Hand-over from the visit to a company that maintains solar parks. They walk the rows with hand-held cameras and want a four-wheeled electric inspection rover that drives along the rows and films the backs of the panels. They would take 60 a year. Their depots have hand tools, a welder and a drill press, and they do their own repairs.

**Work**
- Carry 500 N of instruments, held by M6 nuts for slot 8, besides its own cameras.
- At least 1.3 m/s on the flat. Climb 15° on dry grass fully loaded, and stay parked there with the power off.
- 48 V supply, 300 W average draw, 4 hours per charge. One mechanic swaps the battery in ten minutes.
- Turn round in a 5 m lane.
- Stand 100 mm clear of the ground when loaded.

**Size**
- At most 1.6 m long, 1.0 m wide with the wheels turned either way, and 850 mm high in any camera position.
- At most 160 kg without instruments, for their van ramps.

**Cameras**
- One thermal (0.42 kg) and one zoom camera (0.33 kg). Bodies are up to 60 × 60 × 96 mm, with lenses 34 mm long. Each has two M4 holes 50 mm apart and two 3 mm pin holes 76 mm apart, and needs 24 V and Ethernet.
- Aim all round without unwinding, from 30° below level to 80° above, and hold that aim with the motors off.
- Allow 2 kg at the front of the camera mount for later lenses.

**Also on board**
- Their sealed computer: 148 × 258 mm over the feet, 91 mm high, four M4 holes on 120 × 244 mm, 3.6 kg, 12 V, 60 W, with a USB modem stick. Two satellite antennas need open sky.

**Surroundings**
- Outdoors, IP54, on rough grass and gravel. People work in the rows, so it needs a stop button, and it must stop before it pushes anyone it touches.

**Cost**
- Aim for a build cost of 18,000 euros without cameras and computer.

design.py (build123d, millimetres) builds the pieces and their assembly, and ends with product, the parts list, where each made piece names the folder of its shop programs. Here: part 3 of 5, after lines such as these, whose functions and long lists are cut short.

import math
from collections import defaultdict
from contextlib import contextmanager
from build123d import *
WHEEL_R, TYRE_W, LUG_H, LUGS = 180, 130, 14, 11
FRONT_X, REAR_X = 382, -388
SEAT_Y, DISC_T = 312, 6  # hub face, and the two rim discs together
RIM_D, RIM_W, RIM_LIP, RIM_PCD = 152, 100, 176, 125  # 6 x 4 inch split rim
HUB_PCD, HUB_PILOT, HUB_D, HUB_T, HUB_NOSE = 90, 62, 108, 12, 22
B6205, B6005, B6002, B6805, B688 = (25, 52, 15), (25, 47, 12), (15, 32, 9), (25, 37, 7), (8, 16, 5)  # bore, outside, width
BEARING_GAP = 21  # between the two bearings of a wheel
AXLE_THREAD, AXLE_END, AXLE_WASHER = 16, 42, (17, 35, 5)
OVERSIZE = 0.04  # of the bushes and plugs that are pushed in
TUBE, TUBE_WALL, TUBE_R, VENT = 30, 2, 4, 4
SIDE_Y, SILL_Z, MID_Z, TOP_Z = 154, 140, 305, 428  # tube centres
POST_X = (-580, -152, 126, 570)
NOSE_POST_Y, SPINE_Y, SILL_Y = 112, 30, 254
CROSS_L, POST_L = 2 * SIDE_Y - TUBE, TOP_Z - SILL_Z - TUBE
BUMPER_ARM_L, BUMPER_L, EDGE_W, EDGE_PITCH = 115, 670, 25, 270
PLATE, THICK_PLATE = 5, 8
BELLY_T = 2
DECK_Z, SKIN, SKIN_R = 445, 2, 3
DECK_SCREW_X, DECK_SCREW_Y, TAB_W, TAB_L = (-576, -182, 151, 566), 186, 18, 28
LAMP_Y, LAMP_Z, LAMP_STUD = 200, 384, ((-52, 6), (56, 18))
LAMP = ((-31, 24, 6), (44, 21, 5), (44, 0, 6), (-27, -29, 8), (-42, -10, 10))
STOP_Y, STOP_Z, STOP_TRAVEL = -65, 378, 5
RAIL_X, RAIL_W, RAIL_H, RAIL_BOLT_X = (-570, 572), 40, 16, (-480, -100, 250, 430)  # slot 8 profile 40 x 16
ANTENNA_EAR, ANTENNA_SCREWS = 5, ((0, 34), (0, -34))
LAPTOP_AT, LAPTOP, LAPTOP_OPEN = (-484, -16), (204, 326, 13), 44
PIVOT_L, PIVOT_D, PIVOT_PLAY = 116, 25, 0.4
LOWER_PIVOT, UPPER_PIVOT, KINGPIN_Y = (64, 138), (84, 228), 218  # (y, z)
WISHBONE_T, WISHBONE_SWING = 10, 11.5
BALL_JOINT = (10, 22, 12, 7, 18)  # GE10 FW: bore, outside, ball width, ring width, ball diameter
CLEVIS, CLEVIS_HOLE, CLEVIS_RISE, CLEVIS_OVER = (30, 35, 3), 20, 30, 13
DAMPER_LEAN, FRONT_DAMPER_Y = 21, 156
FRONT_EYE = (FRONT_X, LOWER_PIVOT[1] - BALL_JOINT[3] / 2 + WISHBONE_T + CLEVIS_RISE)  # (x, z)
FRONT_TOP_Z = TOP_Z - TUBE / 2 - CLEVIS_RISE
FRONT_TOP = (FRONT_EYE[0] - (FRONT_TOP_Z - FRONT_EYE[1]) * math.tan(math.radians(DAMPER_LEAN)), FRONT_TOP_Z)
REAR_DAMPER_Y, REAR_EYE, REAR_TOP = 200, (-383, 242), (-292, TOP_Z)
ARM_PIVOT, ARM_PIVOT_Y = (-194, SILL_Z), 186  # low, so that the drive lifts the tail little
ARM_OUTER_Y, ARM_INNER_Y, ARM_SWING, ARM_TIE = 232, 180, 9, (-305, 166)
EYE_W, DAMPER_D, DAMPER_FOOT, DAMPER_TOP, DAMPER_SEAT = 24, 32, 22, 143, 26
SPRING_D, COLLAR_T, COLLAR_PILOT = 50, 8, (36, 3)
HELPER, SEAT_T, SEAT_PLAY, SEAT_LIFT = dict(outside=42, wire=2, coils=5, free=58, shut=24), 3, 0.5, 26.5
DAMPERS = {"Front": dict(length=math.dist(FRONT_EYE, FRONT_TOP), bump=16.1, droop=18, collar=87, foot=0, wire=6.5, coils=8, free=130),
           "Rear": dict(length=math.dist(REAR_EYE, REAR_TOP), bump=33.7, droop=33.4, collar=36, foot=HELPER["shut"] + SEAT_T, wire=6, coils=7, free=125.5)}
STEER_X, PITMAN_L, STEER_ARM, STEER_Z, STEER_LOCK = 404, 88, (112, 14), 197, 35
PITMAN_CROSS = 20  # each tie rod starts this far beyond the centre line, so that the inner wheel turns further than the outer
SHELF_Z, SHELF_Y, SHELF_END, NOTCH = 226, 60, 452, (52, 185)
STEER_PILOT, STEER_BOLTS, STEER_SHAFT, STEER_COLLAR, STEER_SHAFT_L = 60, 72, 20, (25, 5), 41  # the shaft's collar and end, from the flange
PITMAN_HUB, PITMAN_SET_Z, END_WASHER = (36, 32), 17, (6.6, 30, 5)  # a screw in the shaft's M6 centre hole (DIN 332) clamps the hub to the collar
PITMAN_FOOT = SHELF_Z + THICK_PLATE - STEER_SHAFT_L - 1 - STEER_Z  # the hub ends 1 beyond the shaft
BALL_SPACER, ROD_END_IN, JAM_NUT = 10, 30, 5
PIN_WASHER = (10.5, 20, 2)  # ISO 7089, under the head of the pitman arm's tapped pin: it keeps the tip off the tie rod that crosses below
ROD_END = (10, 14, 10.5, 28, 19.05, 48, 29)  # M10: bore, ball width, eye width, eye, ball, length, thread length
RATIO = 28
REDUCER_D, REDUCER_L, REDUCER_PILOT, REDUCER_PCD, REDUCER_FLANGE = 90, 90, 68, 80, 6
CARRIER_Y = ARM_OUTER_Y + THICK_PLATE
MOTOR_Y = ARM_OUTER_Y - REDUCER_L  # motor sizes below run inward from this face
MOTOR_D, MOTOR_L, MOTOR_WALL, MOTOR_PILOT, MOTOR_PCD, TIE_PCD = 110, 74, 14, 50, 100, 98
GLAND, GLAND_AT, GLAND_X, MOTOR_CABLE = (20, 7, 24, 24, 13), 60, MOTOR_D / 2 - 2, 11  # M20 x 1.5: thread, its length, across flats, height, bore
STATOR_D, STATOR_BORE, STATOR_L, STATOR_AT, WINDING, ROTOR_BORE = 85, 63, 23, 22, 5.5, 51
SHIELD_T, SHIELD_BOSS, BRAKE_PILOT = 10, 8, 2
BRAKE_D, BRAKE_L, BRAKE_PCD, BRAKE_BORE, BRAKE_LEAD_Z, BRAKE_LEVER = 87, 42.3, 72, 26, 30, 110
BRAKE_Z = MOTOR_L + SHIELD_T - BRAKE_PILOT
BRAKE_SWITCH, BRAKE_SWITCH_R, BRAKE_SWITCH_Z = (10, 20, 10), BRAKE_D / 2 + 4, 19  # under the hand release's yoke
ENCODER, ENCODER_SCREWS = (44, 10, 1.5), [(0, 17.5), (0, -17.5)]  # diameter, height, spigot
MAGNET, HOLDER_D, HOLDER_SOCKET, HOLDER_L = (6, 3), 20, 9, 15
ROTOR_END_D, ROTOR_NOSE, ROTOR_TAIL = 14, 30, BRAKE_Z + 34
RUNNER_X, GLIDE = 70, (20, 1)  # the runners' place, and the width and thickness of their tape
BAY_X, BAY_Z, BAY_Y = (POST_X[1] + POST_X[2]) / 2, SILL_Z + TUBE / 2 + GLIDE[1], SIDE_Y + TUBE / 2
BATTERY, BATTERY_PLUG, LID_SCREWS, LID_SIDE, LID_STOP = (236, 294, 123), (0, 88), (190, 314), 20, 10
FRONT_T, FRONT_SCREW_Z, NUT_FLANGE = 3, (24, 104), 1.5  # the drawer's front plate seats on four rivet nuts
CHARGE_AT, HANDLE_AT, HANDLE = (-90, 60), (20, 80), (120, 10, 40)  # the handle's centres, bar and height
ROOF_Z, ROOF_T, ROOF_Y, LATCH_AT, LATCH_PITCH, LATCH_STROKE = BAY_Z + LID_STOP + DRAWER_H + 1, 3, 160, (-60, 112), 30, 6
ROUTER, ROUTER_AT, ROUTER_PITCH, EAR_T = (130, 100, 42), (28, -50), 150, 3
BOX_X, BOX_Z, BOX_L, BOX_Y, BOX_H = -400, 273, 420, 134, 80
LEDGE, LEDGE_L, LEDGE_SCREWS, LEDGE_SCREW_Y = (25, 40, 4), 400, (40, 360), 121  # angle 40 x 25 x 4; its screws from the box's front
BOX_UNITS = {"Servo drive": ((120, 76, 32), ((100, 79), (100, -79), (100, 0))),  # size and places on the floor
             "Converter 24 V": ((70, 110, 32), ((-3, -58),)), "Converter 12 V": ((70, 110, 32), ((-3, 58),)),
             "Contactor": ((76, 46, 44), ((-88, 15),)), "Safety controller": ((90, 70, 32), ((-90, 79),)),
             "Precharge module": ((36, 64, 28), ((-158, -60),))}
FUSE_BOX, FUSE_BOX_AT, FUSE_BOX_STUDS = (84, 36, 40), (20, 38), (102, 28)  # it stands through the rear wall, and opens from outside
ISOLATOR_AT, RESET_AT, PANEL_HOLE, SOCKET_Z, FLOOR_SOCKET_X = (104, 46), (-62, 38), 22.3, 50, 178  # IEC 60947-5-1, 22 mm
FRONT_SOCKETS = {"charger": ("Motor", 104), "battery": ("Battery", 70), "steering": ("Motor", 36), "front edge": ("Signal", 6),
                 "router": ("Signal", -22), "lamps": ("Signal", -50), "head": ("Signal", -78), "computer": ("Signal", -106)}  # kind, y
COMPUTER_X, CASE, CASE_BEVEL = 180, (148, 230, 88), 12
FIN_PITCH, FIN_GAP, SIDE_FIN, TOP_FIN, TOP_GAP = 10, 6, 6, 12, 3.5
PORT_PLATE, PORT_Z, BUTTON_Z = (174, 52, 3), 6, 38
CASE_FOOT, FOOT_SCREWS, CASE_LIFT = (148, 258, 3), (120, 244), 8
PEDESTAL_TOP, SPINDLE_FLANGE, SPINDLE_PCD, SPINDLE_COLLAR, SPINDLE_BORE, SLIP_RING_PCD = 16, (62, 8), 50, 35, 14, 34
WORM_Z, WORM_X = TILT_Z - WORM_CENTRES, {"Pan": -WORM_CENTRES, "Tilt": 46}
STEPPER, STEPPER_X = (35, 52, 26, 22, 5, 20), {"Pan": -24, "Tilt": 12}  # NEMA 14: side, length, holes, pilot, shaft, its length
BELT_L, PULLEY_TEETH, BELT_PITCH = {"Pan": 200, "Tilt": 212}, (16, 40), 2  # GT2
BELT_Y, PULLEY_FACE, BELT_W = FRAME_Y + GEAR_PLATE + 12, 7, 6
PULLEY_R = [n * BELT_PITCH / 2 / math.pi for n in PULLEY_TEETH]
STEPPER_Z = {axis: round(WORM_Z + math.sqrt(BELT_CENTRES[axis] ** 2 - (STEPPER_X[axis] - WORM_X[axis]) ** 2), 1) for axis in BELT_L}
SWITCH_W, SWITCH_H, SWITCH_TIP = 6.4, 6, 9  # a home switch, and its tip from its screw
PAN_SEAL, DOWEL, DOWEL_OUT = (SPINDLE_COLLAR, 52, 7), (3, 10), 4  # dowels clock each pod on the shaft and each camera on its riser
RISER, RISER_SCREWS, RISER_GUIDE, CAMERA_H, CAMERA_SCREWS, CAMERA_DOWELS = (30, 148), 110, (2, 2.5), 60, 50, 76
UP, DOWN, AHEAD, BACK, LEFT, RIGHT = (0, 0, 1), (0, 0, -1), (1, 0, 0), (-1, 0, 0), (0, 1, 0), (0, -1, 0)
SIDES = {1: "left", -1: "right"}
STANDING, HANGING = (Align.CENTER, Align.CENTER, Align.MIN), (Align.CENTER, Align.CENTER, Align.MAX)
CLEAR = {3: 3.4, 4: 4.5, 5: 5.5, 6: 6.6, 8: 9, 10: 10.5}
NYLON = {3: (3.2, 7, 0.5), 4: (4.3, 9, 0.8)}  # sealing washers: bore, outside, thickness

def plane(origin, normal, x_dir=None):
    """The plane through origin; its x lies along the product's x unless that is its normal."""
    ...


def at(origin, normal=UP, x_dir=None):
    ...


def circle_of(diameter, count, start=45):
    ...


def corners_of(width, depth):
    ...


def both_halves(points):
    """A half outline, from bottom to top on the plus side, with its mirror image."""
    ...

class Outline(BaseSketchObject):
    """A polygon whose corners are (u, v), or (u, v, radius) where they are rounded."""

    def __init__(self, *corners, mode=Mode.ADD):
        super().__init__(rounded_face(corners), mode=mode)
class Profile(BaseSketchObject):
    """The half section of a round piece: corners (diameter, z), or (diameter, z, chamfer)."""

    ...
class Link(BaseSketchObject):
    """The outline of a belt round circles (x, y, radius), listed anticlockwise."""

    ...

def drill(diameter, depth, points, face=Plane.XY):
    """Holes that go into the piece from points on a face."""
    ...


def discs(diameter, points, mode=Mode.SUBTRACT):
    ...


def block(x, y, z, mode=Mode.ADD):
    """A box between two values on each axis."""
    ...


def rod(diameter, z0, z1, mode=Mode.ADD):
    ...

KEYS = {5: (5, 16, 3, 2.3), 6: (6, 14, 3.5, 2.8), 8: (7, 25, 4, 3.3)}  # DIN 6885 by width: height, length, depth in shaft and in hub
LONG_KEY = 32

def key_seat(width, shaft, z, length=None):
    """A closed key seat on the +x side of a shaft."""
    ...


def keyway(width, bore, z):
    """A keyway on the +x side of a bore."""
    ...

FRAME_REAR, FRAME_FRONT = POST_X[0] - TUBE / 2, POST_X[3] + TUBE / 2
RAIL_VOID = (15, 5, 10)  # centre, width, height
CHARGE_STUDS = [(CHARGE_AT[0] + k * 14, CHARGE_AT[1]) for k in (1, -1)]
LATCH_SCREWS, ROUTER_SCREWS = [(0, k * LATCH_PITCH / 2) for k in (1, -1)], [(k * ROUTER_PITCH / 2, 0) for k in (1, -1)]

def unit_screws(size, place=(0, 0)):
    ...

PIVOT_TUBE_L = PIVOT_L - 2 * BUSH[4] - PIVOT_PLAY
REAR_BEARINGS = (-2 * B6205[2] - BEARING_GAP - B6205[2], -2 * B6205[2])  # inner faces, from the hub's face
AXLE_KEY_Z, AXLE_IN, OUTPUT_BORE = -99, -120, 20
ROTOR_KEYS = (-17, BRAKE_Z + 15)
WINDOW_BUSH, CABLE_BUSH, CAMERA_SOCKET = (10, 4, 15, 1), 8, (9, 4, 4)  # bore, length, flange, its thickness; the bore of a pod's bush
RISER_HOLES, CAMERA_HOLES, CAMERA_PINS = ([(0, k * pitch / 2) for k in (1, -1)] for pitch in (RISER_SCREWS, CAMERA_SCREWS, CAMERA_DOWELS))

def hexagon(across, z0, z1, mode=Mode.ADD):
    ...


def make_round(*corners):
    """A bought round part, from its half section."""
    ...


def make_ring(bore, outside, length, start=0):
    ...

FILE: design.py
def make_tube_plug():
    inside = TUBE - 2 * TUBE_WALL + OVERSIZE
    with BuildPart() as plug:
        with BuildSketch():
            RectangleRounded(TUBE, TUBE, TUBE_R)
        extrude(amount=3, taper=15)
        with BuildSketch():
            RectangleRounded(inside, inside, TUBE_R - TUBE_WALL)
            Rectangle(inside - 4, inside - 4, mode=Mode.SUBTRACT)
        extrude(amount=-8)
    return plug.part


def make_rail_cap():
    with BuildPart() as cap:
        with BuildSketch():
            RectangleRounded(RAIL_W, RAIL_H, 2)
        extrude(amount=4)
        with BuildSketch():
            with Locations(*[(s * RAIL_VOID[0], 0) for s in SIDES]):
                RectangleRounded(RAIL_VOID[1] + OVERSIZE, RAIL_VOID[2] + OVERSIZE, 1)
        extrude(amount=-6)
    return cap.part


def make_slot_nut():
    with BuildPart() as nut:
        with BuildSketch(Plane.YZ):
            Outline(*both_halves([(4.4, -6.4), (6.75, -4), (6.75, 0), (3.9, 0), (3.9, 1.2)]))
        extrude(amount=11, both=True)
        rod(6, -7, 2, Mode.SUBTRACT)
    return nut.part


def make_joint_ring():
    _, outside, _, width, ball = BALL_JOINT
    with BuildPart() as ring:
        Cylinder(outside / 2, width)
        Sphere(ball / 2 + 0.03, mode=Mode.SUBTRACT)
    return ring.part


def make_ball(diameter, width, neck=0):
    """The ball of a joint, bored 10 along z; with a neck it has spacers out to its width."""
    with BuildPart() as ball:
        Sphere(diameter / 2)
        Box(diameter, diameter, width, mode=Mode.INTERSECT)
        if neck:
            add(make_round((0, -width / 2), (18, -width / 2), (neck, -6.4), (neck, 6.4), (18, width / 2), (0, width / 2)))
        Cylinder(5, width, mode=Mode.SUBTRACT)
    return ball.part


def make_rod_end():
    """The ball's bore lies along y, the stud points down."""
    thread, _, width, eye, ball, length, threaded = ROD_END
    with BuildPart() as end:
        Cylinder(eye / 2, width, rotation=(90, 0, 0))
        fillet(end.edges().filter_by(GeomType.CIRCLE), 1.5)
        with BuildSketch(Plane.XZ):
            Profile((0, -length), (thread, -length, 1), (thread, threaded - length), (11.2, -15.5), (11.6, -11.8), (0, -11.8))
        revolve(axis=Axis.Z)
        Sphere(ball / 2 + 0.03, mode=Mode.SUBTRACT)
    return end.part


# ======================================================================== bought units
LUG = ((-4, 180, -1, 9), (20, 180, 0.5, 10), (44, 176, 8, 11), (58, 169, 11, 12), (65, 154, 12, 12))  # across the tread, radius, degrees round it, half width


def make_tyre():
    """Chevron lugs, the two rows half a pitch apart."""
    crown, half, bead, lip = WHEEL_R - LUG_H, TYRE_W / 2, RIM_D / 2, RIM_LIP / 2 + 1
    with BuildPart() as lug:
        for z, radius, turn, width in LUG:
            with BuildSketch(Plane.XY.offset(z).rotated((0, 0, turn))):
                top = math.sqrt(radius ** 2 - width ** 2)
                Outline((134, -width - 5), (top, -width), (top, width), (134, width + 5))
        loft(ruled=True)
    with BuildPart() as tyre:
        with BuildSketch(Plane.XZ):
            with BuildLine():
                for s in SIDES:
                    Line((bead, s * RIM_W / 2), (lip, s * RIM_W / 2))
                    ThreePointArc((lip, s * RIM_W / 2), (122, s * (half - 2)), (crown - 11, s * (half - 14)))
                ThreePointArc((crown - 11, 14 - half), (crown, 0), (crown - 11, half - 14))
                Line((bead, -RIM_W / 2), (bead, RIM_W / 2))
            make_face()
        revolve(axis=Axis.Z)
        with PolarLocations(0, LUGS):
            add(lug.part)
        with PolarLocations(0, LUGS, 180 / LUGS):
            add(mirror(lug.part, Plane.XY, mode=Mode.PRIVATE))
    return tyre.part


def make_rim():
    """Both pressed halves, back to back on z = 0."""
    wall, half = DISC_T / 2, RIM_W / 2
    side = [(RIM_D - 2 * wall, wall, 3), (RIM_D - 2 * wall, half + wall, 3), (RIM_LIP, half + wall, 1), (RIM_LIP, half), (RIM_D, half)]
    with BuildPart() as rim:
        with BuildSketch(Plane.XZ):
            Profile((HUB_PILOT + 0.4, wall), *side, *[(d, -z, *rest) for d, z, *rest in side[::-1]], (HUB_PILOT + 0.4, -wall))
        revolve(axis=Axis.Z)
        drill(CLEAR[8], DISC_T, circle_of(HUB_PCD, 4, 0) + circle_of(RIM_PCD, 4), Plane.XY.offset(wall))
    return rim.part


EYE_BALL, PISTON = 19, (24, 10)


def damper_eye():
    """Round the ball at the origin; its bore lies along x."""
    with BuildPart() as eye:
        Cylinder(13, 9, rotation=(0, 90, 0))
        block((-4.5, 4.5), (-7, 7), (8, DAMPER_FOOT))
        Sphere(EYE_BALL / 2 + 0.03, mode=Mode.SUBTRACT)
    return eye.part


def make_damper_body():
    with BuildPart() as body:
        add(damper_eye())
        with BuildSketch(Plane.XZ):
            Profile((0, DAMPER_FOOT), (DAMPER_D, DAMPER_FOOT, 2), (DAMPER_D, DAMPER_TOP, 1), (10.1, DAMPER_TOP), (10.1, DAMPER_TOP - 15),
                    (PISTON[0] + 0.1, DAMPER_TOP - 15), (PISTON[0] + 0.1, DAMPER_FOOT + 6), (0, DAMPER_FOOT + 6))
        revolve(axis=Axis.Z)
    return body.part

def make_damper_rod(end):
    """z runs from the upper eye down the damper; the buffer and the piston end the stroke."""
    size = DAMPERS[end]
    buffer, piston = size["length"] - DAMPER_TOP - size["bump"], size["length"] - DAMPER_TOP + 15 + size["droop"]
    pilot = SPRING_D - 2 * size["wire"] - 1
    with BuildPart() as piece:
        add(damper_eye())
        with BuildSketch(Plane.XZ):
            Profile((0, DAMPER_FOOT - 1), (SPRING_D, DAMPER_FOOT - 1, 2), (SPRING_D, DAMPER_SEAT), (pilot, DAMPER_SEAT), (pilot, buffer, 1), (10, buffer),
                    (10, piston), (PISTON[0], piston), (PISTON[0], piston + PISTON[1]), (0, piston + PISTON[1]))
        revolve(axis=Axis.Z)
    return piece.part


def make_spring_collar():
    with BuildPart() as collar:
        rod(SPRING_D + 2, -COLLAR_T, 0)
        rod(COLLAR_PILOT[0], 0, COLLAR_PILOT[1])
        rod(DAMPER_D, -COLLAR_T, COLLAR_PILOT[1], Mode.SUBTRACT)
        drill(5, COLLAR_T, circle_of(SPRING_D + 3, 6))
    return collar.part


SUN = (24, 4, 44)  # the reducer's input: diameter, from, to


def make_reducer_case():
    """z = 0 is the face for the motor, on a flange that stands out from the case."""
    with BuildPart() as case:
        with BuildSketch(Plane.XZ):
            Profile((MOTOR_PILOT, 0), (MOTOR_D, 0, 0.5), (MOTOR_D, REDUCER_FLANGE, 0.5), (REDUCER_D, REDUCER_FLANGE), (REDUCER_D, REDUCER_L, 1),
                    (REDUCER_PILOT - 0.05, REDUCER_L), (REDUCER_PILOT - 0.05, REDUCER_L + 3, 0.5),
                    (35.1, REDUCER_L + 3), (35.1, 60), (41, 60), (41, SUN[2] - 4.9), (30.2, SUN[2] - 4.9), (30.2, SUN[2] - 10.1), (SUN[0] + 0.1, SUN[2] - 10.1), (SUN[0] + 0.1, 3.5), (MOTOR_PILOT, 3.5))
        revolve(axis=Axis.Z)
        drill(6, 15, circle_of(REDUCER_PCD, 4), Plane.XY.offset(REDUCER_L))
        drill(CLEAR[5], REDUCER_FLANGE, circle_of(MOTOR_PCD, 4), plane((0, 0, 0), DOWN))
    return case.part


def make_reducer_input():
    with BuildPart() as sun:
        with BuildSketch(Plane.XZ):
            Profile((ROTOR_END_D, SUN[1]), SUN[:2], (SUN[0], SUN[2] - 10), (30, SUN[2] - 10), (30, SUN[2]), (0, SUN[2]), (0, ROTOR_NOSE + 2), (ROTOR_END_D, ROTOR_NOSE + 2))
        revolve(axis=Axis.Z)
        keyway(5, ROTOR_END_D, (0, ROTOR_NOSE))
    return sun.part


def make_reducer_output():
    start, floor, end = SUN[2] + 0.2, SEAT_Y + AXLE_IN - MOTOR_Y - 1, REDUCER_L + 3
    with BuildPart() as output:
        with BuildSketch(Plane.XZ):
            Profile((0, start), (40, start), (40, 59.9), (35, 59.9), (35, end), (OUTPUT_BORE, end), (OUTPUT_BORE, floor), (0, floor))
        revolve(axis=Axis.Z)
        keyway(6, OUTPUT_BORE, (floor, end))
    return output.part


def make_stator():
    with BuildPart() as stack:
        add(make_ring(STATOR_BORE, STATOR_D, STATOR_L))
        with Locations((0, 0, STATOR_L / 2)):
            with PolarLocations(STATOR_BORE / 2, 18):
                Box(2.4, 1.2, STATOR_L, mode=Mode.SUBTRACT)
    return stack.part


def make_winding():
    inner, outer = STATOR_BORE + 2.6, STATOR_D - 4.4
    return make_round((inner, 0), (outer, 0), (outer, WINDING, 1.6), (inner, WINDING, 1.6))


BRAKE_DISC = (5, 11)  # z of the lined disc's faces


def make_brake_body():
    """The yoke and lever that free it by hand point to the rear; they are drawn as one with it."""
    radius, (low, high) = BRAKE_D / 2, BRAKE_DISC
    with BuildPart() as body:
        with BuildSketch(Plane.XY.offset(BRAKE_LEAD_Z - 5)):
            Circle(radius + 6)
            Circle(radius + 2, mode=Mode.SUBTRACT)
            split(bisect_by=Plane.YZ.offset(5), keep=Keep.BOTTOM)
        extrude(amount=10)
        with Locations((0, 0, BRAKE_LEAD_Z)):
            Cylinder(3, BRAKE_D + 14, rotation=(90, 0, 0))
        for d, start, end in ((8, -BRAKE_LEVER, -radius - 3), (13, -BRAKE_LEVER, 24 - BRAKE_LEVER), (11, radius - 2, radius + 8)):  # lever, grip and the lead's outlet
            with Locations(at((start, 0, BRAKE_LEAD_Z), AHEAD)):
                Cylinder(d / 2, end - start, align=STANDING)
        add(make_round((0, 0), (BRAKE_D, 0), (BRAKE_D, BRAKE_L, 1), (0, BRAKE_L)))
        rod(BRAKE_BORE, 0, BRAKE_L, Mode.SUBTRACT)
        rod(62, low - 0.1, high + 0.1, Mode.SUBTRACT)
        drill(4.3, BRAKE_L, circle_of(BRAKE_PCD, 3, 60), Plane.XY.offset(BRAKE_L))
        drill(3, 8, ENCODER_SCREWS, Plane.XY.offset(BRAKE_L))
    return body.part


def make_brake_switch():
    """On the brake's rim. Its plunger feels the yoke, and its contact is closed only while the hand release is at rest."""
    with BuildPart() as switch:
        with Locations((-BRAKE_SWITCH_R, 0, BRAKE_SWITCH_Z)):
            Box(*BRAKE_SWITCH)
            Cylinder(1.5, BRAKE_LEAD_Z - 5 - BRAKE_SWITCH_Z, align=STANDING)
        rod(BRAKE_D, 0, BRAKE_L, Mode.SUBTRACT)
    return switch.part


def make_brake_disc():
    with BuildPart() as disc:
        rod(24, BRAKE_DISC[0], BRAKE_DISC[0] + 19)
        rod(60, *BRAKE_DISC)
        rod(ROTOR_END_D, 0, BRAKE_L, Mode.SUBTRACT)
        keyway(5, ROTOR_END_D, (0, BRAKE_L))
    return disc.part


def make_encoder():
    """Potted; its spigot closes the brake's bore."""
    diameter, height, spigot = ENCODER
    with BuildPart() as encoder:
        add(make_round((0, -spigot), (BRAKE_BORE - 0.04, -spigot, 0.3), (BRAKE_BORE - 0.04, 0), (diameter, 0), (diameter, height, 1), (0, height)))
        drill(CLEAR[3], height, ENCODER_SCREWS, Plane.XY.offset(height))
    return encoder.part


STEER_FLANGE, STEER_KEY_Z, STEER_CENTRE = 12, -23, 16


def make_steering_motor():
    """Flange, planetary stages, servo motor and encoder cap, from the flange's under side up."""
    with BuildPart() as unit:
        with BuildSketch():
            RectangleRounded(88, 88, 6)
            discs(CLEAR[6], corners_of(STEER_BOLTS, STEER_BOLTS))
        extrude(amount=STEER_FLANGE)
        rod(STEER_PILOT, -3, 0)
        rod(80, STEER_FLANGE, 88)
        with BuildSketch(Plane.XY.offset(88)):
            RectangleRounded(60, 60, 8)
        extrude(amount=72)
        rod(56, 160, 182)
        block((-42, -30), (-12, 12), (130, 152))
        rod(STEER_COLLAR[0] + 0.1, -3, 30, Mode.SUBTRACT)
        rod(30, 30, 36, Mode.SUBTRACT)
    return unit.part


def make_steering_shaft():
    with BuildPart() as shaft:
        rod(STEER_SHAFT, -STEER_SHAFT_L, -STEER_COLLAR[1])
        rod(STEER_COLLAR[0], -STEER_COLLAR[1], 30.1)
        rod(29, 30.1, 35.9)
        key_seat(6, STEER_SHAFT, STEER_KEY_Z, LONG_KEY)
        rod(6, -STEER_SHAFT_L, STEER_CENTRE - STEER_SHAFT_L, Mode.SUBTRACT)
    return shaft.part


def make_stepper():
    side, length, holes, pilot, shaft, _ = STEPPER
    with BuildPart() as motor:
        Box(side, side, length, align=HANGING)
        chamfer(motor.edges().filter_by(Axis.Z), 3.5)
        rod(pilot, 0, 2)
        drill(3, 4.5, corners_of(holes, holes))
        rod(shaft + 0.1, -10, 2, Mode.SUBTRACT)
        rod(20.4, -length + 9.9, -9.9, Mode.SUBTRACT)
    return motor.part


def make_stepper_shaft():
    with BuildPart() as shaft:
        rod(STEPPER[4], -10, STEPPER[5])
        rod(20, 10 - STEPPER[1], -10)
    return shaft.part


PULLEY = {16: (13, 6, 13, 5, 3), 40: (18, 7, 28, 8, 4)}  # hub, its length, flange, bore, set screw


def make_pulley(teeth):
    """The teeth of pulleys and belts are left undrawn."""
    hub, length, flange, bore, screw = PULLEY[teeth]
    outside, end = teeth * BELT_PITCH / math.pi - 0.5, length + 1 + PULLEY_FACE
    with BuildPart() as pulley:
        rod(hub, 0, length)
        rod(flange, length, end + 1)
        rod(flange, length + 1, end, Mode.SUBTRACT)
        rod(outside, length + 1, end)
        rod(bore, 0, end + 1, Mode.SUBTRACT)
        drill(screw, hub / 2, [(0, length / 2, hub / 2)], Plane.YZ)
    return pulley.part


def make_belt(axis):
    """From the motor's pulley at the origin to the worm's on +x."""
    span = math.dist((STEPPER_X[axis], STEPPER_Z[axis]), (WORM_X[axis], WORM_Z))
    with BuildPart() as belt:
        with BuildSketch():
            Link((0, 0, PULLEY_R[0] + 0.6), (span, 0, PULLEY_R[1] + 0.6))
            Link((0, 0, PULLEY_R[0] - 0.25), (span, 0, PULLEY_R[1] - 0.25), mode=Mode.SUBTRACT)
        extrude(amount=BELT_W / 2, both=True)
    return belt.part


def make_home_switch():
    with BuildPart() as switch:
        block((-SWITCH_W / 2, SWITCH_TIP), (-SWITCH_W / 2, SWITCH_W / 2), (0, SWITCH_H))
        drill(CLEAR[3], SWITCH_H, [(0, 0, SWITCH_H)])
    return switch.part


def make_slip_ring():
    with BuildPart() as capsule:
        rod(40, -3, 0)
        rod(22, -30, -3)
        rod(8, 0, 8)
        drill(CLEAR[3], 3, circle_of(SLIP_RING_PCD, 2, 0))
    return capsule.part


def make_camera(thermal):
    """Looks along y; z = 0 is its optical axis. Its foot has a round and an oblong pin hole, as camera blocks have."""
    foot = plane((0, 0, -CAMERA_H / 2), DOWN)
    with BuildPart() as camera:
        Box(CAMERA_H if thermal else 50, 96, CAMERA_H)
        chamfer(camera.edges().filter_by(Axis.Y), 5 if thermal else 2)
        with Locations(at((0, 48, 0), LEFT)):
            Cylinder(20 if thermal else 23, 34, align=STANDING)
        drill(34, 2, [(0, 0)], plane((0, 82, 0), LEFT))
        with Locations(at((0, -48, 0), RIGHT)):  # socket for its lead, JST SH 6-way
            Box(*CAMERA_SOCKET, align=STANDING)
        if thermal:
            with Locations(*[(x, 0, CAMERA_H / 2) for x in range(-20, 21, 8)]):
                Box(3, 84, 5, mode=Mode.SUBTRACT)
        drill(4, 10, CAMERA_HOLES, foot)
        drill(DOWEL[0] + 0.04, DOWEL_OUT + 1, CAMERA_PINS[:1], foot)
        with BuildSketch(foot):
            with Locations(CAMERA_PINS[1]):
                SlotCenterToCenter(1, DOWEL[0] + 0.04, rotation=90)
        extrude(amount=-DOWEL_OUT - 1, mode=Mode.SUBTRACT)
    return camera.part


def make_unit(name):
    """A cased module that is screwed down from below, with a row of terminals."""
    (length, width, height), _ = BOX_UNITS[name]
    with BuildPart() as unit:
        Box(length, width, height - 10, align=STANDING)
        fillet(unit.edges().filter_by(Axis.Z), 3)
        block((-length / 2 + 4, -length / 2 + 18), (-width / 2 + 6, width / 2 - 6), (height - 10, height))
        with Locations(*[(9, y, height - 10) for y in range(-width // 2 + 7, width // 2 - 4, 8)]):
            Box(length - 30, 2.5, 7, align=STANDING)
        with Locations(*[at((x, y, 0), DOWN) for x, y in unit_screws((length, width))]):
            Cylinder(2, 10, align=HANGING, mode=Mode.SUBTRACT)
    return unit.part


def make_battery():
    with BuildPart() as pack:
        Box(*BATTERY, align=STANDING)
        fillet(pack.edges(), 4)
        with Locations((*BATTERY_PLUG, BATTERY[2])):
            Box(36, 48, 18, align=STANDING)
    return pack.part


ROUTER_PORTS = {name: at((x, -ROUTER[1] / 2, 22), RIGHT) for name, x in (("thermal", -42), ("colour", -14), ("computer", 14), ("spare", 42))}
ROUTER_PORTS["supply"] = at((-ROUTER[0] / 2, FRONT_SOCKETS["router"][1] - ROUTER_AT[1], BOX_Z + SOCKET_Z - ROOF_Z - ROOF_T), BACK)
PORT_D, PORT_L = 14, 12  # an M12 socket with its plug's nut, or its cap


def make_router():
    with BuildPart() as router:
        Box(*ROUTER, align=STANDING)
        fillet(router.edges().filter_by(Axis.Z), 4)
        Box(ROUTER_PITCH + 14, 60, EAR_T, align=STANDING)
        drill(CLEAR[4], EAR_T, ROUTER_SCREWS, Plane.XY.offset(EAR_T))
        with Locations(*ROUTER_PORTS.values()):
            Cylinder(PORT_D / 2, PORT_L, align=STANDING)
    return router.part


def make_fuse_box():
    """From the wall's outer face: its terminals lie inside, its gasketed flange and clip-on cover outside."""
    width, height, depth = FUSE_BOX
    with BuildPart() as box:
        with BuildSketch():
            RectangleRounded(FUSE_BOX_STUDS[0] + 14, height + 12, 5)
            discs(CLEAR[4], corners_of(*FUSE_BOX_STUDS))
        extrude(amount=2)
        with BuildSketch(Plane.XY.offset(-depth)):
            RectangleRounded(width, height, 4)
        extrude(amount=depth + 18)
        chamfer(box.edges().group_by(Axis.Z)[-1], 2)
    return box.part


def make_charge_socket():
    with BuildPart() as socket:
        Box(38, 84, 2, align=STANDING)
        with Locations((0, 25, 0), (0, -25, 0)):
            Box(38, 34, 20, align=STANDING)
        Box(16, 20, 20, align=STANDING)
        drill(CLEAR[4], 2, [(x - CHARGE_AT[0], 0, 2) for x, _ in CHARGE_STUDS])
    return socket.part


def make_isolator():
    with BuildPart() as switch:
        rod(22, -32, 0)
        rod(36, 0, 8)
        block((-18, 18), (-5, 5), (8, 24))
    return switch.part


def make_stop_button():
    return make_round((0, -38), (20, -38), (20, -13), (22, -13), (22, 0), (29.5, 0), (29.5, 11, 1), (18.2, 11), (18.2, 9), (20.2, 9),
                      (20.2, 6 - STOP_TRAVEL), (0, 6 - STOP_TRAVEL))


def make_stop_head():
    with BuildPart() as head:
        rod(20, 6, 9)
        rod(18, 9, 20)
        rod(30, 20, 39)
        fillet(head.edges().sort_by(Axis.Z)[-1], 9)
    return head.part


def make_head_socket():
    with BuildPart() as socket:
        rod(20, -12, 26)
        hexagon(26, 0, 6)
    return socket.part


def make_head_plug():
    return make_round((0, 26), (20, 26), (20, 12), (27, 12, 1), (27, 34, 1), (22, 34), (21, 62), (14, 66), (12, 84), (0, 84))


def make_safety_edge():
    """Ribbed rubber on an aluminium carrier; x points away from the bumper."""
    with BuildPart() as edge:
        with BuildSketch(Plane.XZ):
            Outline((0, -14), (EDGE_W, -11, 8), (EDGE_W, 11, 8), (0, 14))
            discs(3, [(x, s * (14 - 3 * x / EDGE_W)) for x in (5, 12) for s in (1, -1)])
        extrude(amount=BUMPER_L / 2, both=True)
        drill(5, 13, [(k * EDGE_PITCH, 0) for k in (-1, 0, 1)], plane((0, 0, 0), BACK))
    return edge.part


def lamp_outline(side, grow):
    with BuildSketch() as shape:
        Outline(*[(side * y, z, r) for y, z, r in LAMP])
        offset(amount=grow)
    return shape.sketch


def make_lamp(side):
    """z = 0 is the back of the nose, z points ahead."""
    studs = [(side * y, z) for y, z in LAMP_STUD]
    with BuildPart() as lamp:
        with BuildSketch():
            add(lamp_outline(side, 3))
            SlotCenterPoint(((studs[0][0] + studs[1][0]) / 2, (studs[0][1] + studs[1][1]) / 2), studs[0], 11)
            discs(CLEAR[4], studs)
        extrude(amount=-2)
        extrude(lamp_outline(side, -1), amount=20, dir=DOWN)
        extrude(lamp_outline(side, -0.4), amount=SKIN + 1.5, dir=UP)
    return lamp.part


def make_lamp_lens(side):
    with BuildPart() as lens:
        with BuildSketch():
            Outline(*[(side * y, z, r) for y, z, r in ((-28, 20, 4), (40, 17, 3), (40, 6, 3), (-32, -14, 6))])
        extrude(amount=4, taper=25)
    return lens.part


def make_antenna():
    with BuildPart() as antenna:
        with BuildSketch():
            RectangleRounded(60, 60, 16)
            SlotOverall(82, 16, rotation=90)
            discs(CLEAR[4], ANTENNA_SCREWS)
        extrude(amount=ANTENNA_EAR)
        with BuildSketch(Plane.XY.offset(ANTENNA_EAR)):
            RectangleRounded(58, 58, 16)
        extrude(amount=17, taper=10)
        fillet(antenna.edges().group_by(Axis.Z)[-1], 3)
    return antenna.part


PORT_X, MODEM_PORT = CASE[0] / 2 - PORT_PLATE[2], (45, 48)
COMPUTER_PORTS = {"supply": (-66, 34), "laptop": (-44, 34), "router": (-22, 34), "rear antenna": (66, 24), "front antenna": (30, 24)}  # y, z
CAPPED_PORTS = [(0, 34), *[(y, 16) for y in (-66, -44, -22, 0)]]


def make_computer():
    """A sealed die casting with its feet: the fins on top run from each corner to the middle, and down both ends."""
    length, width, height = CASE
    with BuildSketch() as quarter:
        with Locations(*[Location((k * FIN_PITCH, 0), 45) for k in range(-11, 7)]):
            Rectangle(3 * width, TOP_GAP)
        with Locations((TOP_GAP / 2, TOP_GAP / 2)):
            Rectangle(length / 2 - CASE_BEVEL + 4, width, align=Align.MIN, mode=Mode.INTERSECT)
    with BuildPart() as computer:
        Box(*CASE, align=STANDING)
        chamfer(computer.edges().group_by(Axis.Z)[-1], CASE_BEVEL)
        with BuildSketch(Plane.XY.offset(height)):
            add(quarter.sketch)
            mirror(about=Plane.YZ)
            mirror(about=Plane.XZ)
        extrude(amount=-TOP_FIN, mode=Mode.SUBTRACT)
        with BuildSketch():
            with Locations(*[(k * FIN_PITCH, s * width / 2) for k in range(-6, 7) for s in SIDES]):
                Rectangle(FIN_GAP, 2 * SIDE_FIN)
        extrude(amount=height, mode=Mode.SUBTRACT)
        with BuildSketch(Plane.YZ.offset(length / 2)):
            with Locations((0, PORT_Z + PORT_PLATE[1] / 2)):
                RectangleRounded(*PORT_PLATE[:2], 6)
        extrude(amount=-PORT_PLATE[2], mode=Mode.SUBTRACT)
        with Locations(*[at((PORT_X, y, z), AHEAD) for y, z in [*COMPUTER_PORTS.values(), *CAPPED_PORTS]]):
            Cylinder(PORT_D / 2, PORT_L, align=STANDING)
        with Locations(at((PORT_X, *MODEM_PORT), AHEAD)):  # USB A socket in a boot that seals on the stick
            Box(28, 12, 4, align=STANDING)
            Box(13, 5, 24, mode=Mode.SUBTRACT)
        with Locations(at((0, width / 2 - SIDE_FIN, BUTTON_Z), LEFT)):  # the power button in its square frame
            Box(2 * FIN_PITCH + FIN_GAP + 2, 28, SIDE_FIN, align=STANDING)
            with Locations((0, 0, SIDE_FIN)):
                Box(22, 22, 3, align=HANGING, mode=Mode.SUBTRACT)
            Cylinder(8, SIDE_FIN - 0.5, align=STANDING)
        with BuildSketch():
            RectangleRounded(*CASE_FOOT[:2], 4)
            with Locations(*[(0, s * CASE_FOOT[1] / 2) for s in SIDES]):  # leaves a foot at each corner
                RectangleRounded(FOOT_SCREWS[0] - 36, CASE_FOOT[1] - width - 1, 3, mode=Mode.SUBTRACT)
            discs(CLEAR[4], corners_of(*FOOT_SCREWS))
        extrude(amount=-CASE_FOOT[2])
    return computer.part


def make_modem():
    with BuildPart() as stick:
        block((4, 64), (-13, 13), (-5, 5))
        fillet(stick.edges(), 3)
        block((-12, 5), (-6.5, 6.5), (-2.52, 2.52))
    return stick.part


def make_laptop_base():
    depth, width, height = LAPTOP
    with BuildPart() as base:
        Box(*LAPTOP, align=STANDING)
        fillet(base.edges().filter_by(Axis.Z), 7)
        with BuildSketch(Plane.XY.offset(height)):
            with Locations((34, 0)):
                RectangleRounded(106, width - 36, 3)
            with Locations((-62, 10)):
                RectangleRounded(64, 104, 3)
        extrude(amount=-1.5, mode=Mode.SUBTRACT)
    return base.part


def make_laptop_keys():
    with BuildPart() as keys:
        Box(104, LAPTOP[1] - 38, 0.4, align=STANDING)
        with GridLocations(17, 19, 6, 15):
            Box(13.5, 15.5, 2, align=STANDING)
    return keys.part


def make_laptop_lid():
    """From the hinge along x; the screen is on +z."""
    with BuildPart() as lid:
        block((0, 194), (-LAPTOP[1] / 2, LAPTOP[1] / 2), (-5, 0))
        fillet(lid.edges().filter_by(Axis.Z).group_by(Axis.X)[-1], 7)
        block((16, 186), (8 - LAPTOP[1] / 2, LAPTOP[1] / 2 - 8), (-0.6, 0), Mode.SUBTRACT)
    return lid.part


# ======================================================================== where each copy sits, in the order of assembly
PLACES, BODIES, JOINS, ORDER = defaultdict(list), defaultdict(list, frame=[]), [], []
JOINTS, LOOPS, COUPLES, FOLLOWERS, STOPS, SPRINGS, DRIVES, TYRES = [], [], [], [], [], [], [], []
BENCHES = [ORDER]


def xyz(vector):
    return [round(v, 4) for v in Vector(vector)]


def z_of(place):
    return Plane(place).z_dir


def over(place, z, points=((0, 0),)):
    """Places on the face that lies z over a place."""
    return [place * Pos(x, y, z) for x, y in points]


def under(place, z, points=((0, 0),)):
    """The same, facing the other way."""
    return [spot * Rot(180, 0, 0) for spot in over(place, z, points)]


def copy(piece, place, body="frame"):
    PLACES[piece].append(place)
    BODIES[body].append(f"{piece}-{len(PLACES[piece])}")
    return BODIES[body][-1]


def put(copies, way=None, travel=0, **words):
    if way is not None:
        words.update({"from": xyz(Vector(way).normalized()), "travel": travel})
    BENCHES[-1].append({"put": copies, **words})


def join(kind, name, *others):
    JOINS.extend([name, other, kind] for other in others)


def fit(piece, places, body="frame", way=None, travel=40, **joins):
    """Copies that come along their own z, or from the way given; a join is written kind=copy or kind=[copies]."""
    places = places if isinstance(places, list) else [places]
    names = [copy(piece, place, body) for place in places]
    put(names, *([way or z_of(places[0]), travel] if BENCHES[-1] else []))
    for kind, others in joins.items():
        for name in names:
            join(kind, name, *(others if isinstance(others, list) else [others]))
    return names[0] if len(names) == 1 else names


def screw(piece, places, body="frame"):
    # Every screw in a tapped hole is set with thread lock, which also seals a hole that goes through; no join says so
    return fit(piece, places, body, travel=int(piece.split("x")[-1]) + 2)


def sealed_screw(piece, places, body="frame"):
    """On a nylon washer, where the hole leads into a sealed room."""
    size = piece.split()[-1].split("x")[0]
    fit("Sealing washer " + size, places, body)
    screw(piece, [place * Pos(0, 0, NYLON[int(size[1:])][2]) for place in places], body)


def unit(parts, way=None, travel=40):
    """The parts (piece, place, body) of one bought unit."""
    names = [copy(*part) for part in parts]
    put(names, *([way, travel] if BENCHES[-1] else []))
    return names


@contextmanager
def bench(name, way=None, travel=0, **words):
    """What is built aside, and then goes in as one."""
    BENCHES.append([])
    yield
    steps = BENCHES.pop()
    BENCHES[-1].append({"group": name, "steps": steps})
    put(["@" + name], way, travel, **words)


def joint(name, kind, on, moves, point, axis, **words):
    JOINTS.append({"name": name, "type": kind, "on": on, "moves": moves, "at": xyz(point), "axis": xyz(axis), **words})


def bearing(size, place, inner, outer, way, **joins):
    rings = unit([(f"Bearing {size} inner ring", place, inner), (f"Bearing {size} outer ring", place, outer)], way, 30)
    for ring, seat in zip(rings, ("shaft", "housing")):
        if seat in joins:
            join("press", ring, joins[seat])
    return rings


def key_place(width, shaft, diameter, z):
    return shaft * at((diameter / 2 - KEYS[width][2], 0, z), AHEAD, UP)


def key(size, shaft, diameter, z, body):
    return fit(f"Key {size}", key_place(int(size[0]), shaft, diameter, z), body, travel=10)


def plug(place, tube_copy):
    fit("Tube plug", place, travel=12, press=tube_copy)


def bolt_and_nut(bolt, place, grip, body="frame", travel=20):
    screw(bolt, place, body)
    fit("Lock nut " + bolt.split()[-1].split("x")[0], [p * Pos(0, 0, -grip) * Rot(180, 0, 0) for p in (place if isinstance(place, list) else [place])], body, travel=travel)


FRONT_DAMPER_WAY = Vector(FRONT_TOP[0] - FRONT_EYE[0], 0, FRONT_TOP[1] - FRONT_EYE[1]).normalized()
FRONT_BOLT_WAY = Vector(FRONT_DAMPER_WAY.Z, 0, -FRONT_DAMPER_WAY.X)
BULKHEAD_X = (FRONT_X - PIVOT_L / 2 - PLATE, FRONT_X + PIVOT_L / 2)
BUMPER_X = {1: POST_X[3] + BUMPER_ARM_L - TUBE, -1: POST_X[0] - BUMPER_ARM_L + TUBE}
BUMPER_ARM_Y = {1: NOSE_POST_Y, -1: SIDE_Y}
HALF = TUBE / 2


def weld_frame():
    # Bulkheads and lugs are welded round gauges 0.3 wider than what goes between them, and their bolts draw them shut.
    # They are drawn shut, and no weld has its bead
    across = lambda x, z, length=CROSS_L: at((x, -length / 2, z), UP, LEFT)
    sill = fit("Sill", across(POST_X[1], SILL_Z, 2 * SILL_Y))
    side_rail = {s: fit("Side rail", at((POST_X[1] + HALF, s * SIDE_Y, SILL_Z)), weld=sill) for s in SIDES}
    floor_tube = fit("Cross tube", across(POST_X[2], SILL_Z), weld=list(side_rail.values()))
    runners = fit("Cross tube", [across(BAY_X + k * RUNNER_X, SILL_Z) for k in (1, -1)], weld=list(side_rail.values()))  # their seams are dressed flush on top
    spines = fit("Spine", [at((POST_X[2] + HALF, s * SPINE_Y, SILL_Z)) for s in SIDES], weld=floor_tube)
    nose_tube = fit("Nose tube", across(POST_X[3], SILL_Z, 2 * NOSE_POST_Y - TUBE), weld=spines)
    front_arm = {s: fit("Bumper arm", at((POST_X[3] - HALF, s * NOSE_POST_Y, SILL_Z)), weld=nose_tube) for s in SIDES}
    fit("Belly plate", at((BAY_X, 0, SILL_Z - HALF - BELLY_T)), way=DOWN, weld=[sill, floor_tube, *side_rail.values()])
    bulkheads = fit("Bulkhead", [at((x, 0, 0), AHEAD) for x in BULKHEAD_X], way=UP, weld=spines)
    fit("Steering shelf", at((STEER_X, 0, SHELF_Z)), weld=bulkheads)
    post = lambda k, s, y, **joins: fit("Bay post" if s == 1 and k in (1, 2) else "Post", at((POST_X[k], s * y, SILL_Z + HALF), (0, s, 0), UP), way=UP, **joins)
    top_rail, bay_posts, rear_post, front_post, rear_arm = {}, {}, {}, {}, {}
    for s in SIDES:
        lug_y = [s * (ARM_PIVOT_Y + k * (PIVOT_L + PLATE) / 2) + PLATE / 2 for k in (1, -1)]
        fit("Arm lug", [at((ARM_PIVOT[0], y, ARM_PIVOT[1]), RIGHT) for y in lug_y], way=BACK, weld=sill)
        posts = bay_posts[s] = [post(1, s, SIDE_Y, weld=sill), post(2, s, SIDE_Y, weld=side_rail[s])]
        mid_rail = fit("Mid rail", at((POST_X[0] + HALF, s * SIDE_Y, MID_Z)), way=BACK, weld=posts[0])
        rear_post[s], front_post[s] = post(0, s, SIDE_Y, weld=mid_rail), post(3, s, NOSE_POST_Y, weld=front_arm[s])
        heel = Vector(BOX_X + BOX_L / 2, s * (SIDE_Y - HALF), BOX_Z - LEDGE[2])
        ledge = fit("Box ledge", at(heel - Vector(LEDGE_L * (s == -1), 0, 0), UP, (-s, 0, 0)), way=DOWN, weld=mid_rail)
        fit("Box stop", at(heel + Vector(0, -s, 1) * LEDGE[0] / 2, AHEAD), way=DOWN, weld=ledge)
        rear_arm[s] = fit("Bumper arm", at((POST_X[0] + HALF, s * SIDE_Y, SILL_Z), UP, BACK), way=DOWN, weld=rear_post[s])
        top_rail[s] = fit("Top rail", at((FRAME_REAR, s * SIDE_Y, TOP_Z)), weld=[*posts, rear_post[s]])
        fit("Damper boss", at((REAR_TOP[0], s * (REAR_DAMPER_Y - EYE_W / 2), TOP_Z), (0, s, 0)), travel=60, weld=top_rail[s])
        fit("Deck tab", [at((x, s * DECK_SCREW_Y, TOP_Z + HALF - THICK_PLATE), UP, (s, 0, 0)) for x in DECK_SCREW_X], weld=top_rail[s])
        fit(SIDES[s].title() + " clevis", at((FRONT_TOP[0], s * FRONT_DAMPER_Y, FRONT_TOP_Z), -FRONT_DAMPER_WAY, FRONT_BOLT_WAY * -s), way=DOWN, weld=top_rail[s])
    fit("Bay roof", at((BAY_X, 0, ROOF_Z)), weld=bay_posts[1] + bay_posts[-1])
    fit("Cross tube", across(POST_X[0], SILL_Z), way=DOWN, weld=list(rear_arm.values()))
    top_tubes = fit("Cross tube", [across(x, TOP_Z) for x in POST_X], weld=list(top_rail.values()))
    join("weld", top_tubes[3], *front_post.values())
    for s in SIDES:
        for end, arm in ((1, front_arm[s]), (-1, rear_arm[s])):
            fit("Tapped sleeve", at((BUMPER_X[end], s * BUMPER_ARM_Y[end], SILL_Z)), weld=arm)
    for s in SIDES:
        fit("Rivet nut", [at((x, s * SIDE_Y, TOP_Z + HALF)) for x in RAIL_BOLT_X], travel=20, crimp=top_rail[s])
        plug(at((POST_X[1], s * SILL_Y, SILL_Z), (0, s, 0)), sill)
        plug(at((POST_X[2] + HALF, s * SIDE_Y, SILL_Z), AHEAD), side_rail[s])
        for end, arm in ((1, front_arm[s]), (-1, rear_arm[s])):
            plug(at((BUMPER_X[end] + end * HALF, s * BUMPER_ARM_Y[end], SILL_Z), (end, 0, 0)), arm)
    for x, bay_post, runner, k in zip(POST_X[1:3], bay_posts[1], runners, (1, -1)):
        fit("Rivet nut", [at((x, BAY_Y, BAY_Z + z), LEFT) for z in FRONT_SCREW_Z], travel=20, crimp=bay_post)
        fit("Glide tape", at((BAY_X + k * RUNNER_X, 0, SILL_Z + HALF)), travel=10, glue=runner)


PITMAN_PIN = Vector(STEER_X + PITMAN_L, 0, STEER_Z + THICK_PLATE / 2)
TIE_RISE = THICK_PLATE / 2 + BALL_SPACER + ROD_END[1] / 2  # the left tie rod lies over the arms, the right one under them


def fit_steering_gear():
    flange, hub_place = at((STEER_X, 0, SHELF_Z + THICK_PLATE)), at((STEER_X, 0, STEER_Z))
    with bench("steering gear", UP, 280):
        motor = unit([("Steering motor", flange), ("Steering motor shaft", flange, "pitman")])
        key("6x6x32", flange, STEER_SHAFT, STEER_KEY_Z, "pitman")
        with bench("pitman", DOWN, 45):
            hub = fit("Pitman hub", hub_place, "pitman")
            fit("Pitman arm", hub_place, "pitman", DOWN, weld=hub)
        fit("End washer", under(hub_place, PITMAN_FOOT), "pitman")
        screw("Cap screw M6x20", under(hub_place, PITMAN_FOOT - END_WASHER[2]), "pitman")
        screw("Set screw M5x6", hub_place * at((STEER_SHAFT / 2 - KEYS[6][2] + KEYS[6][0] + 6, 0, PITMAN_SET_Z), AHEAD), "pitman")
    screw("Cap screw M6x20", over(flange, STEER_FLANGE, corners_of(STEER_BOLTS, STEER_BOLTS)))
    joint("steer", "hinge", "frame", "pitman", hub_place.position, UP, range=[-STEER_LOCK, STEER_LOCK])
    DRIVES.append({"joint": "steer", "by": motor, "rated": 46, "peak": 120, "speed": 60})


def bush_pivot(place, body, tube_copy):
    for end in over(place, PIVOT_TUBE_L / 2) + under(place, -PIVOT_TUBE_L / 2):
        fit("Pivot bush", end, body, travel=20, press=tube_copy)
    fit("Pivot sleeve", place, travel=PIVOT_L + 4)


def fit_damper(end, side, low, high, bolt_way, arm, way):
    """A coil-over between an arm and the frame. Its collar sets the ride height for the payload."""
    name, size = f"{SIDES[side]} {end.lower()} damper", DAMPERS[end]
    along = (high - low).normalized()
    foot, top = at(low, along, bolt_way), at(high, -along, bolt_way)
    seat_z, seated_on = size["collar"] + size["foot"], name + " seat" if size["foot"] else name
    with bench(name, way, 120):
        body, piston, *_ = unit([(f"{end} damper body", foot, name), (f"{end} damper rod", top, name + " rod"),
                                 (f"{end} damper ball", at(low, bolt_way), arm), (f"{end} damper ball", at(high, bolt_way))])
        spring = fit(f"{end} spring", over(foot, seat_z), seated_on, -along, size["length"])
        if size["foot"]:
            seat = fit("Spring seat", over(foot, seat_z - SEAT_T), seated_on, -along, seat_z + 25)
            helper = fit("Helper spring", over(foot, size["collar"]), name, -along, seat_z + 15)
        collar = fit("Spring collar", over(foot, size["collar"]), name, -along, size["collar"] + 20)
    SPRINGS.append({"copy": spring, "from": [seated_on, xyz(low + along * seat_z)], "to": [name + " rod", xyz(high - along * DAMPER_SEAT)]})
    if end == "Front":
        joint(name + " eye", "ball", arm, name, low, along)
        LOOPS.append({"between": [name + " rod", "frame"], "at": xyz(high), "axis": xyz(bolt_way), "type": "ball"})
    else:
        joint(name + " eye", "hinge", arm, name, low, bolt_way)  # these eyes have balls too, but swing in one plane
        LOOPS.append({"between": [name + " rod", "frame"], "at": xyz(high), "axis": xyz(bolt_way)})
    joint(name, "slide", name, name + " rod", high, along)
    if size["foot"]:
        joint(seated_on, "slide", name, seated_on, low + along * seat_z, along, range=[0, SEAT_LIFT])
        SPRINGS.append({"copy": helper, "from": [name, xyz(low + along * size["collar"])], "to": [seated_on, xyz(low + along * (seat_z - SEAT_T))]})
        FOLLOWERS.append({"joint": seated_on, "between": [seat, collar], "toward": -1})
    return body, piston

def nut_on_axle(hub_place, body):
    fit("Axle washer", over(hub_place, B6205[2]), body)
    fit("Lock nut M16", over(hub_place, B6205[2] + AXLE_WASHER[2]), body)


def fit_front_corner(s):
    side, out = SIDES[s], Vector(0, s, 0)
    lower, upper, knuckle, wheel = (f"{side} {part}" for part in ("lower wishbone", "upper wishbone", "knuckle", "front wheel"))
    hub_place, eye = at((FRONT_X, s * SEAT_Y, WHEEL_R), out), Vector(FRONT_EYE[0], s * FRONT_DAMPER_Y, FRONT_EYE[1])
    pivots = {lower: Vector(FRONT_X, s * LOWER_PIVOT[0], LOWER_PIVOT[1]), upper: Vector(FRONT_X, s * UPPER_PIVOT[0], UPPER_PIVOT[1])}
    balls = {body: Vector(FRONT_X, s * KINGPIN_Y, pivot.Z) for body, pivot in pivots.items()}
    top = Vector(FRONT_TOP[0], s * FRONT_DAMPER_Y, FRONT_TOP_Z)
    eye_bolt = lambda point, body: bolt_and_nut("Hex bolt M10x45", at(point - FRONT_BOLT_WAY * CLEVIS[0] / 2, -FRONT_BOLT_WAY), CLEVIS[0], body)
    with bench(f"{side} front corner", out, 260):
        kingpin = fit("Kingpin", at((FRONT_X, s * KINGPIN_Y, WHEEL_R), UP, out), knuckle)
        stub = fit("Stub axle", hub_place, knuckle, weld=kingpin)
        fit("Steering arm", at((FRONT_X, s * KINGPIN_Y, STEER_Z), UP, (STEER_ARM[0], s * STEER_ARM[1], 0)), knuckle, weld=kingpin)
        with bench(f"{side} front hub", out, 90):
            hub = fit("Front hub", hub_place, wheel)
            bearing(6205, hub_place, knuckle, wheel, out, housing=hub)
            fit("Bearing spacer", over(hub_place, -BEARING_GAP), knuckle, -out, 45)
            bearing(6205, hub_place * Pos(0, 0, -BEARING_GAP - B6205[2]), knuckle, wheel, -out, housing=hub)
        nut_on_axle(hub_place, knuckle)
        for body, piece, up in ((lower, "Lower wishbone", 1), (upper, "Upper wishbone", -1)):
            away = Vector(0, 0, -up)
            with bench(body, away, 70):
                plate = fit(piece, at(pivots[body], -away, (s * up, 0, 0)), body)
                pivot_tube = fit("Pivot tube", at(pivots[body], AHEAD), body, -out, weld=plate)
                if body == lower:
                    fit(side.title() + " clevis", at(eye, FRONT_DAMPER_WAY, FRONT_BOLT_WAY * s), body, UP, weld=plate)
                bush_pivot(at(pivots[body], AHEAD), body, pivot_tube)
                ring, _ = unit([("Joint ring", at(balls[body]), body), ("Joint ball", at(balls[body]), knuckle)], away, 20)
                join("press", ring, plate)
            screw("Cap screw M10x25", at(balls[body] + away * BALL_JOINT[2] / 2, away), knuckle)
        damper = fit_damper("Front", s, eye, top, FRONT_BOLT_WAY, lower, FRONT_DAMPER_WAY)
        eye_bolt(eye, lower)
    span = PIVOT_L + 2 * PLATE
    for body, way in ((lower, Vector(BACK)), (upper, Vector(AHEAD))):
        bolt_and_nut("Hex bolt M10x140", at(pivots[body] + way * span / 2, way), span)
    eye_bolt(top, "frame")
    STOPS.extend({"joint": f"{side} front travel", "at": k * WISHBONE_SWING, "between": list(damper)} for k in (1, -1))
    joint(f"{side} front travel", "hinge", "frame", lower, pivots[lower], (s, 0, 0), range=[-WISHBONE_SWING, WISHBONE_SWING])
    joint(upper, "hinge", "frame", upper, pivots[upper], (s, 0, 0))
    joint(knuckle, "ball", lower, knuckle, balls[lower], UP)
    joint(wheel, "hinge", knuckle, wheel, hub_place.position, LEFT)
    LOOPS.append({"between": [knuckle, upper], "at": xyz(balls[upper]), "axis": xyz(UP), "type": "ball"})


def fit_tie_rods():
    for s in (-1, 1):
        name, knuckle, rise = f"{SIDES[s]} tie rod", f"{SIDES[s]} knuckle", Vector(0, 0, s * TIE_RISE)
        inner, outer = PITMAN_PIN + Vector(0, -s * PITMAN_CROSS, 0) + rise, Vector(FRONT_X + STEER_ARM[0], s * (KINGPIN_Y + STEER_ARM[1]), PITMAN_PIN.Z) + rise
        along, ends = (outer - inner).normalized(), ((inner, "pitman"), (outer, knuckle))
        for point, body in ends:
            fit("Ball spacer", at(point - Vector(0, 0, s * ROD_END[1] / 2), (0, 0, -s)), body, AHEAD)
        with bench(name, path=[[35, 0, 0], [0, 0, 120]]):
            fit("Tie rod", at((inner + outer) / 2, along), name)
            for (point, body), way in zip(ends, (-along, along)):
                with bench(f"{name} end at the {body}", way, 22):
                    unit([("Rod end", at(point, way, Vector(UP).cross(way)), name), ("Rod end ball", at(point), body)])
                    fit("Thin nut M10", at(point - way * ROD_END_IN, way), name, -way, 25)
        grip = THICK_PLATE + BALL_SPACER + ROD_END[1]
        bolt_and_nut("Cap screw M10x45", at(outer + Vector(0, 0, ROD_END[1] / 2 if s == 1 else grip - ROD_END[1] / 2)), grip, knuckle)
        if s == 1:
            fit("Pin washer", over(at(inner), ROD_END[1] / 2), "pitman")
            screw("Cap screw M10x35", over(at(inner), ROD_END[1] / 2 + PIN_WASHER[2]), "pitman")
        else:  # the spine lies close under this nut, so a spanner holds it there while its screw is driven
            fit("Lock nut M10", at(inner - Vector(0, 0, ROD_END[1] / 2), DOWN), "pitman", AHEAD)
            screw("Countersunk screw M10x45", at(inner + Vector(0, 0, grip - ROD_END[1] / 2)), "pitman")
        joint(name, "ball", "pitman", name, inner, along)
        LOOPS.append({"between": [name, knuckle], "at": xyz(outer), "axis": xyz(UP), "type": "ball"})


def build_motor(place, arm, rotor):
    """A unit of its own, which is run in before it goes on the reducer; the place's z runs inward."""
    inward, brake, holder = z_of(place), place * Pos(0, 0, BRAKE_Z), place * Pos(0, 0, ROTOR_TAIL - HOLDER_SOCKET)
    housing = fit("Motor housing", place, arm)
    stack, *_ = unit([("Stator", place * Pos(0, 0, STATOR_AT), arm), ("Winding", *under(place, STATOR_AT), arm), ("Winding", *over(place, STATOR_AT + STATOR_L), arm)], inward, 60)
    join("glue", stack, housing)
    fit("Gland", place * at((GLAND_X, 0, GLAND_AT), AHEAD), arm)
    with bench(rotor, inward, 110):
        shaft = fit("Rotor shaft", place, rotor)
        ring = fit("Rotor ring", over(place, STATOR_AT - 2), rotor, travel=110, glue=shaft)
        bearing(6002, place * Pos(0, 0, MOTOR_WALL - B6002[2]), rotor, arm, -inward, shaft=shaft)
        bearing(6002, place * Pos(0, 0, MOTOR_L - SHIELD_BOSS), rotor, arm, inward, shaft=shaft)
        for z in ROTOR_KEYS:
            key("5x5x16", place, ROTOR_END_D, z, rotor)
    # Both faces of the housing and both of the brake take liquid sealant, which is left undrawn
    fit("End shield", over(place, MOTOR_L), arm, travel=70)
    screw("Cap screw M4x20", over(place, MOTOR_L + SHIELD_T, circle_of(TIE_PCD, 4)), arm)
    unit([("Brake", brake, arm), ("Brake switch", brake, arm), ("Brake disc", brake, rotor)], inward, 55)
    screw("Cap screw M4x50", over(brake, BRAKE_L, circle_of(BRAKE_PCD, 3, 60)), arm)
    cup = fit("Magnet holder", holder, rotor, glue=shaft)
    fit("Encoder magnet", over(holder, HOLDER_L - MAGNET[1]), rotor, glue=cup)
    fit("Encoder", over(brake, BRAKE_L), arm)
    screw("Cap screw M3x16", over(brake, BRAKE_L + ENCODER[1], ENCODER_SCREWS), arm)
    return stack, ring


def fit_rear_corner(s):
    side, out = SIDES[s], Vector(0, s, 0)
    arm, wheel, rotor = f"{side} trailing arm", f"{side} rear wheel", f"{side} rotor"
    on_axle = lambda y, way=out: at((REAR_X, s * y, WHEEL_R), way)
    plate_at = lambda y: at((REAR_X, s * (y + THICK_PLATE / 2) + THICK_PLATE / 2, WHEEL_R), RIGHT)
    pivot, hub_place, reducer = at((ARM_PIVOT[0], s * ARM_PIVOT_Y, ARM_PIVOT[1]), out), on_axle(SEAT_Y), on_axle(MOTOR_Y)
    with bench(arm, DOWN, 200):
        outer = fit("Outer arm plate", plate_at(ARM_OUTER_Y), arm)
        tie = fit("Arm tie", at((ARM_TIE[0], s * (ARM_INNER_Y + THICK_PLATE), ARM_TIE[1]), UP, out), arm, -out, weld=outer)
        inner = fit("Inner arm plate", plate_at(ARM_INNER_Y), arm, -out, weld=tie)
        bush_pivot(pivot, arm, fit("Pivot tube", pivot, arm, travel=120, weld=[outer, inner]))
        with bench(f"{side} gear motor", -out, 70):
            _, sun, carrier = unit([("Reducer case", reducer, arm), ("Reducer input", reducer, rotor), ("Reducer output", reducer, wheel)])
            with bench(f"{side} motor", -out, 40):
                motor = build_motor(on_axle(MOTOR_Y, -out), arm, rotor)
            screw("Cap screw M5x16", over(reducer, REDUCER_FLANGE, circle_of(MOTOR_PCD, 4)), arm)
        with bench(f"{side} rear axle", out, 60):
            housing = fit("Bearing carrier", on_axle(CARRIER_Y), arm)
            first, _ = bearing(6205, hub_place * Pos(0, 0, REAR_BEARINGS[0]), wheel, arm, -out, housing=housing)
            fit("Bearing spacer", over(hub_place, REAR_BEARINGS[1] - BEARING_GAP), wheel, travel=45)
            second, _ = bearing(6205, hub_place * Pos(0, 0, REAR_BEARINGS[1]), wheel, arm, out, housing=housing)
            axle = fit("Rear axle", hub_place, wheel, -out, 120)
            join("press", axle, first, second)
            key("6x6x32", hub_place, OUTPUT_BORE, AXLE_KEY_Z, wheel)
        screw("Cap screw M6x30", over(on_axle(CARRIER_Y), 10, circle_of(REDUCER_PCD, 4)), arm)
        key("8x7x25", hub_place, B6205[0], -0.5, wheel)
        fit("Rear hub", hub_place, wheel, travel=60)
        nut_on_axle(hub_place, wheel)
    bolt_and_nut("Hex bolt M10x140", pivot * Pos(0, 0, PIVOT_L / 2 + PLATE), PIVOT_L + 2 * PLATE)
    eye, top = (Vector(x, s * REAR_DAMPER_Y, z) for x, z in (REAR_EYE, REAR_TOP))
    damper = fit_damper("Rear", s, eye, top, Vector(LEFT), arm, (top - eye).cross(Vector(LEFT)))
    screw("Cap screw M10x45", at(top + out * EYE_W / 2, out))
    fit("Eye spacer", at(eye + out * EYE_W / 2, out), arm, BACK)
    fit("Lock nut M10", at((eye.X, s * ARM_INNER_Y, eye.Z), -out), arm, BACK)  # a spanner holds it over the reducer while its bolt is driven
    screw("Hex bolt M10x80", at((eye.X, s * CARRIER_Y, eye.Z), out), arm)
    joint(f"{side} rear travel", "hinge", "frame", arm, pivot.position, LEFT, range=[-ARM_SWING, ARM_SWING])
    STOPS.extend({"joint": f"{side} rear travel", "at": k * ARM_SWING, "between": list(damper)} for k in (1, -1))
    joint(wheel, "hinge", arm, wheel, hub_place.position, LEFT)
    joint(rotor, "hinge", arm, rotor, reducer.position, LEFT)
    COUPLES.append({"follows": rotor, "drive": wheel, "ratio": RATIO, "between": [sun, carrier], "unit": True})
    DRIVES.append({"joint": wheel, "by": list(motor), "rated": 63, "peak": 125, "speed": 480, "brake": True})
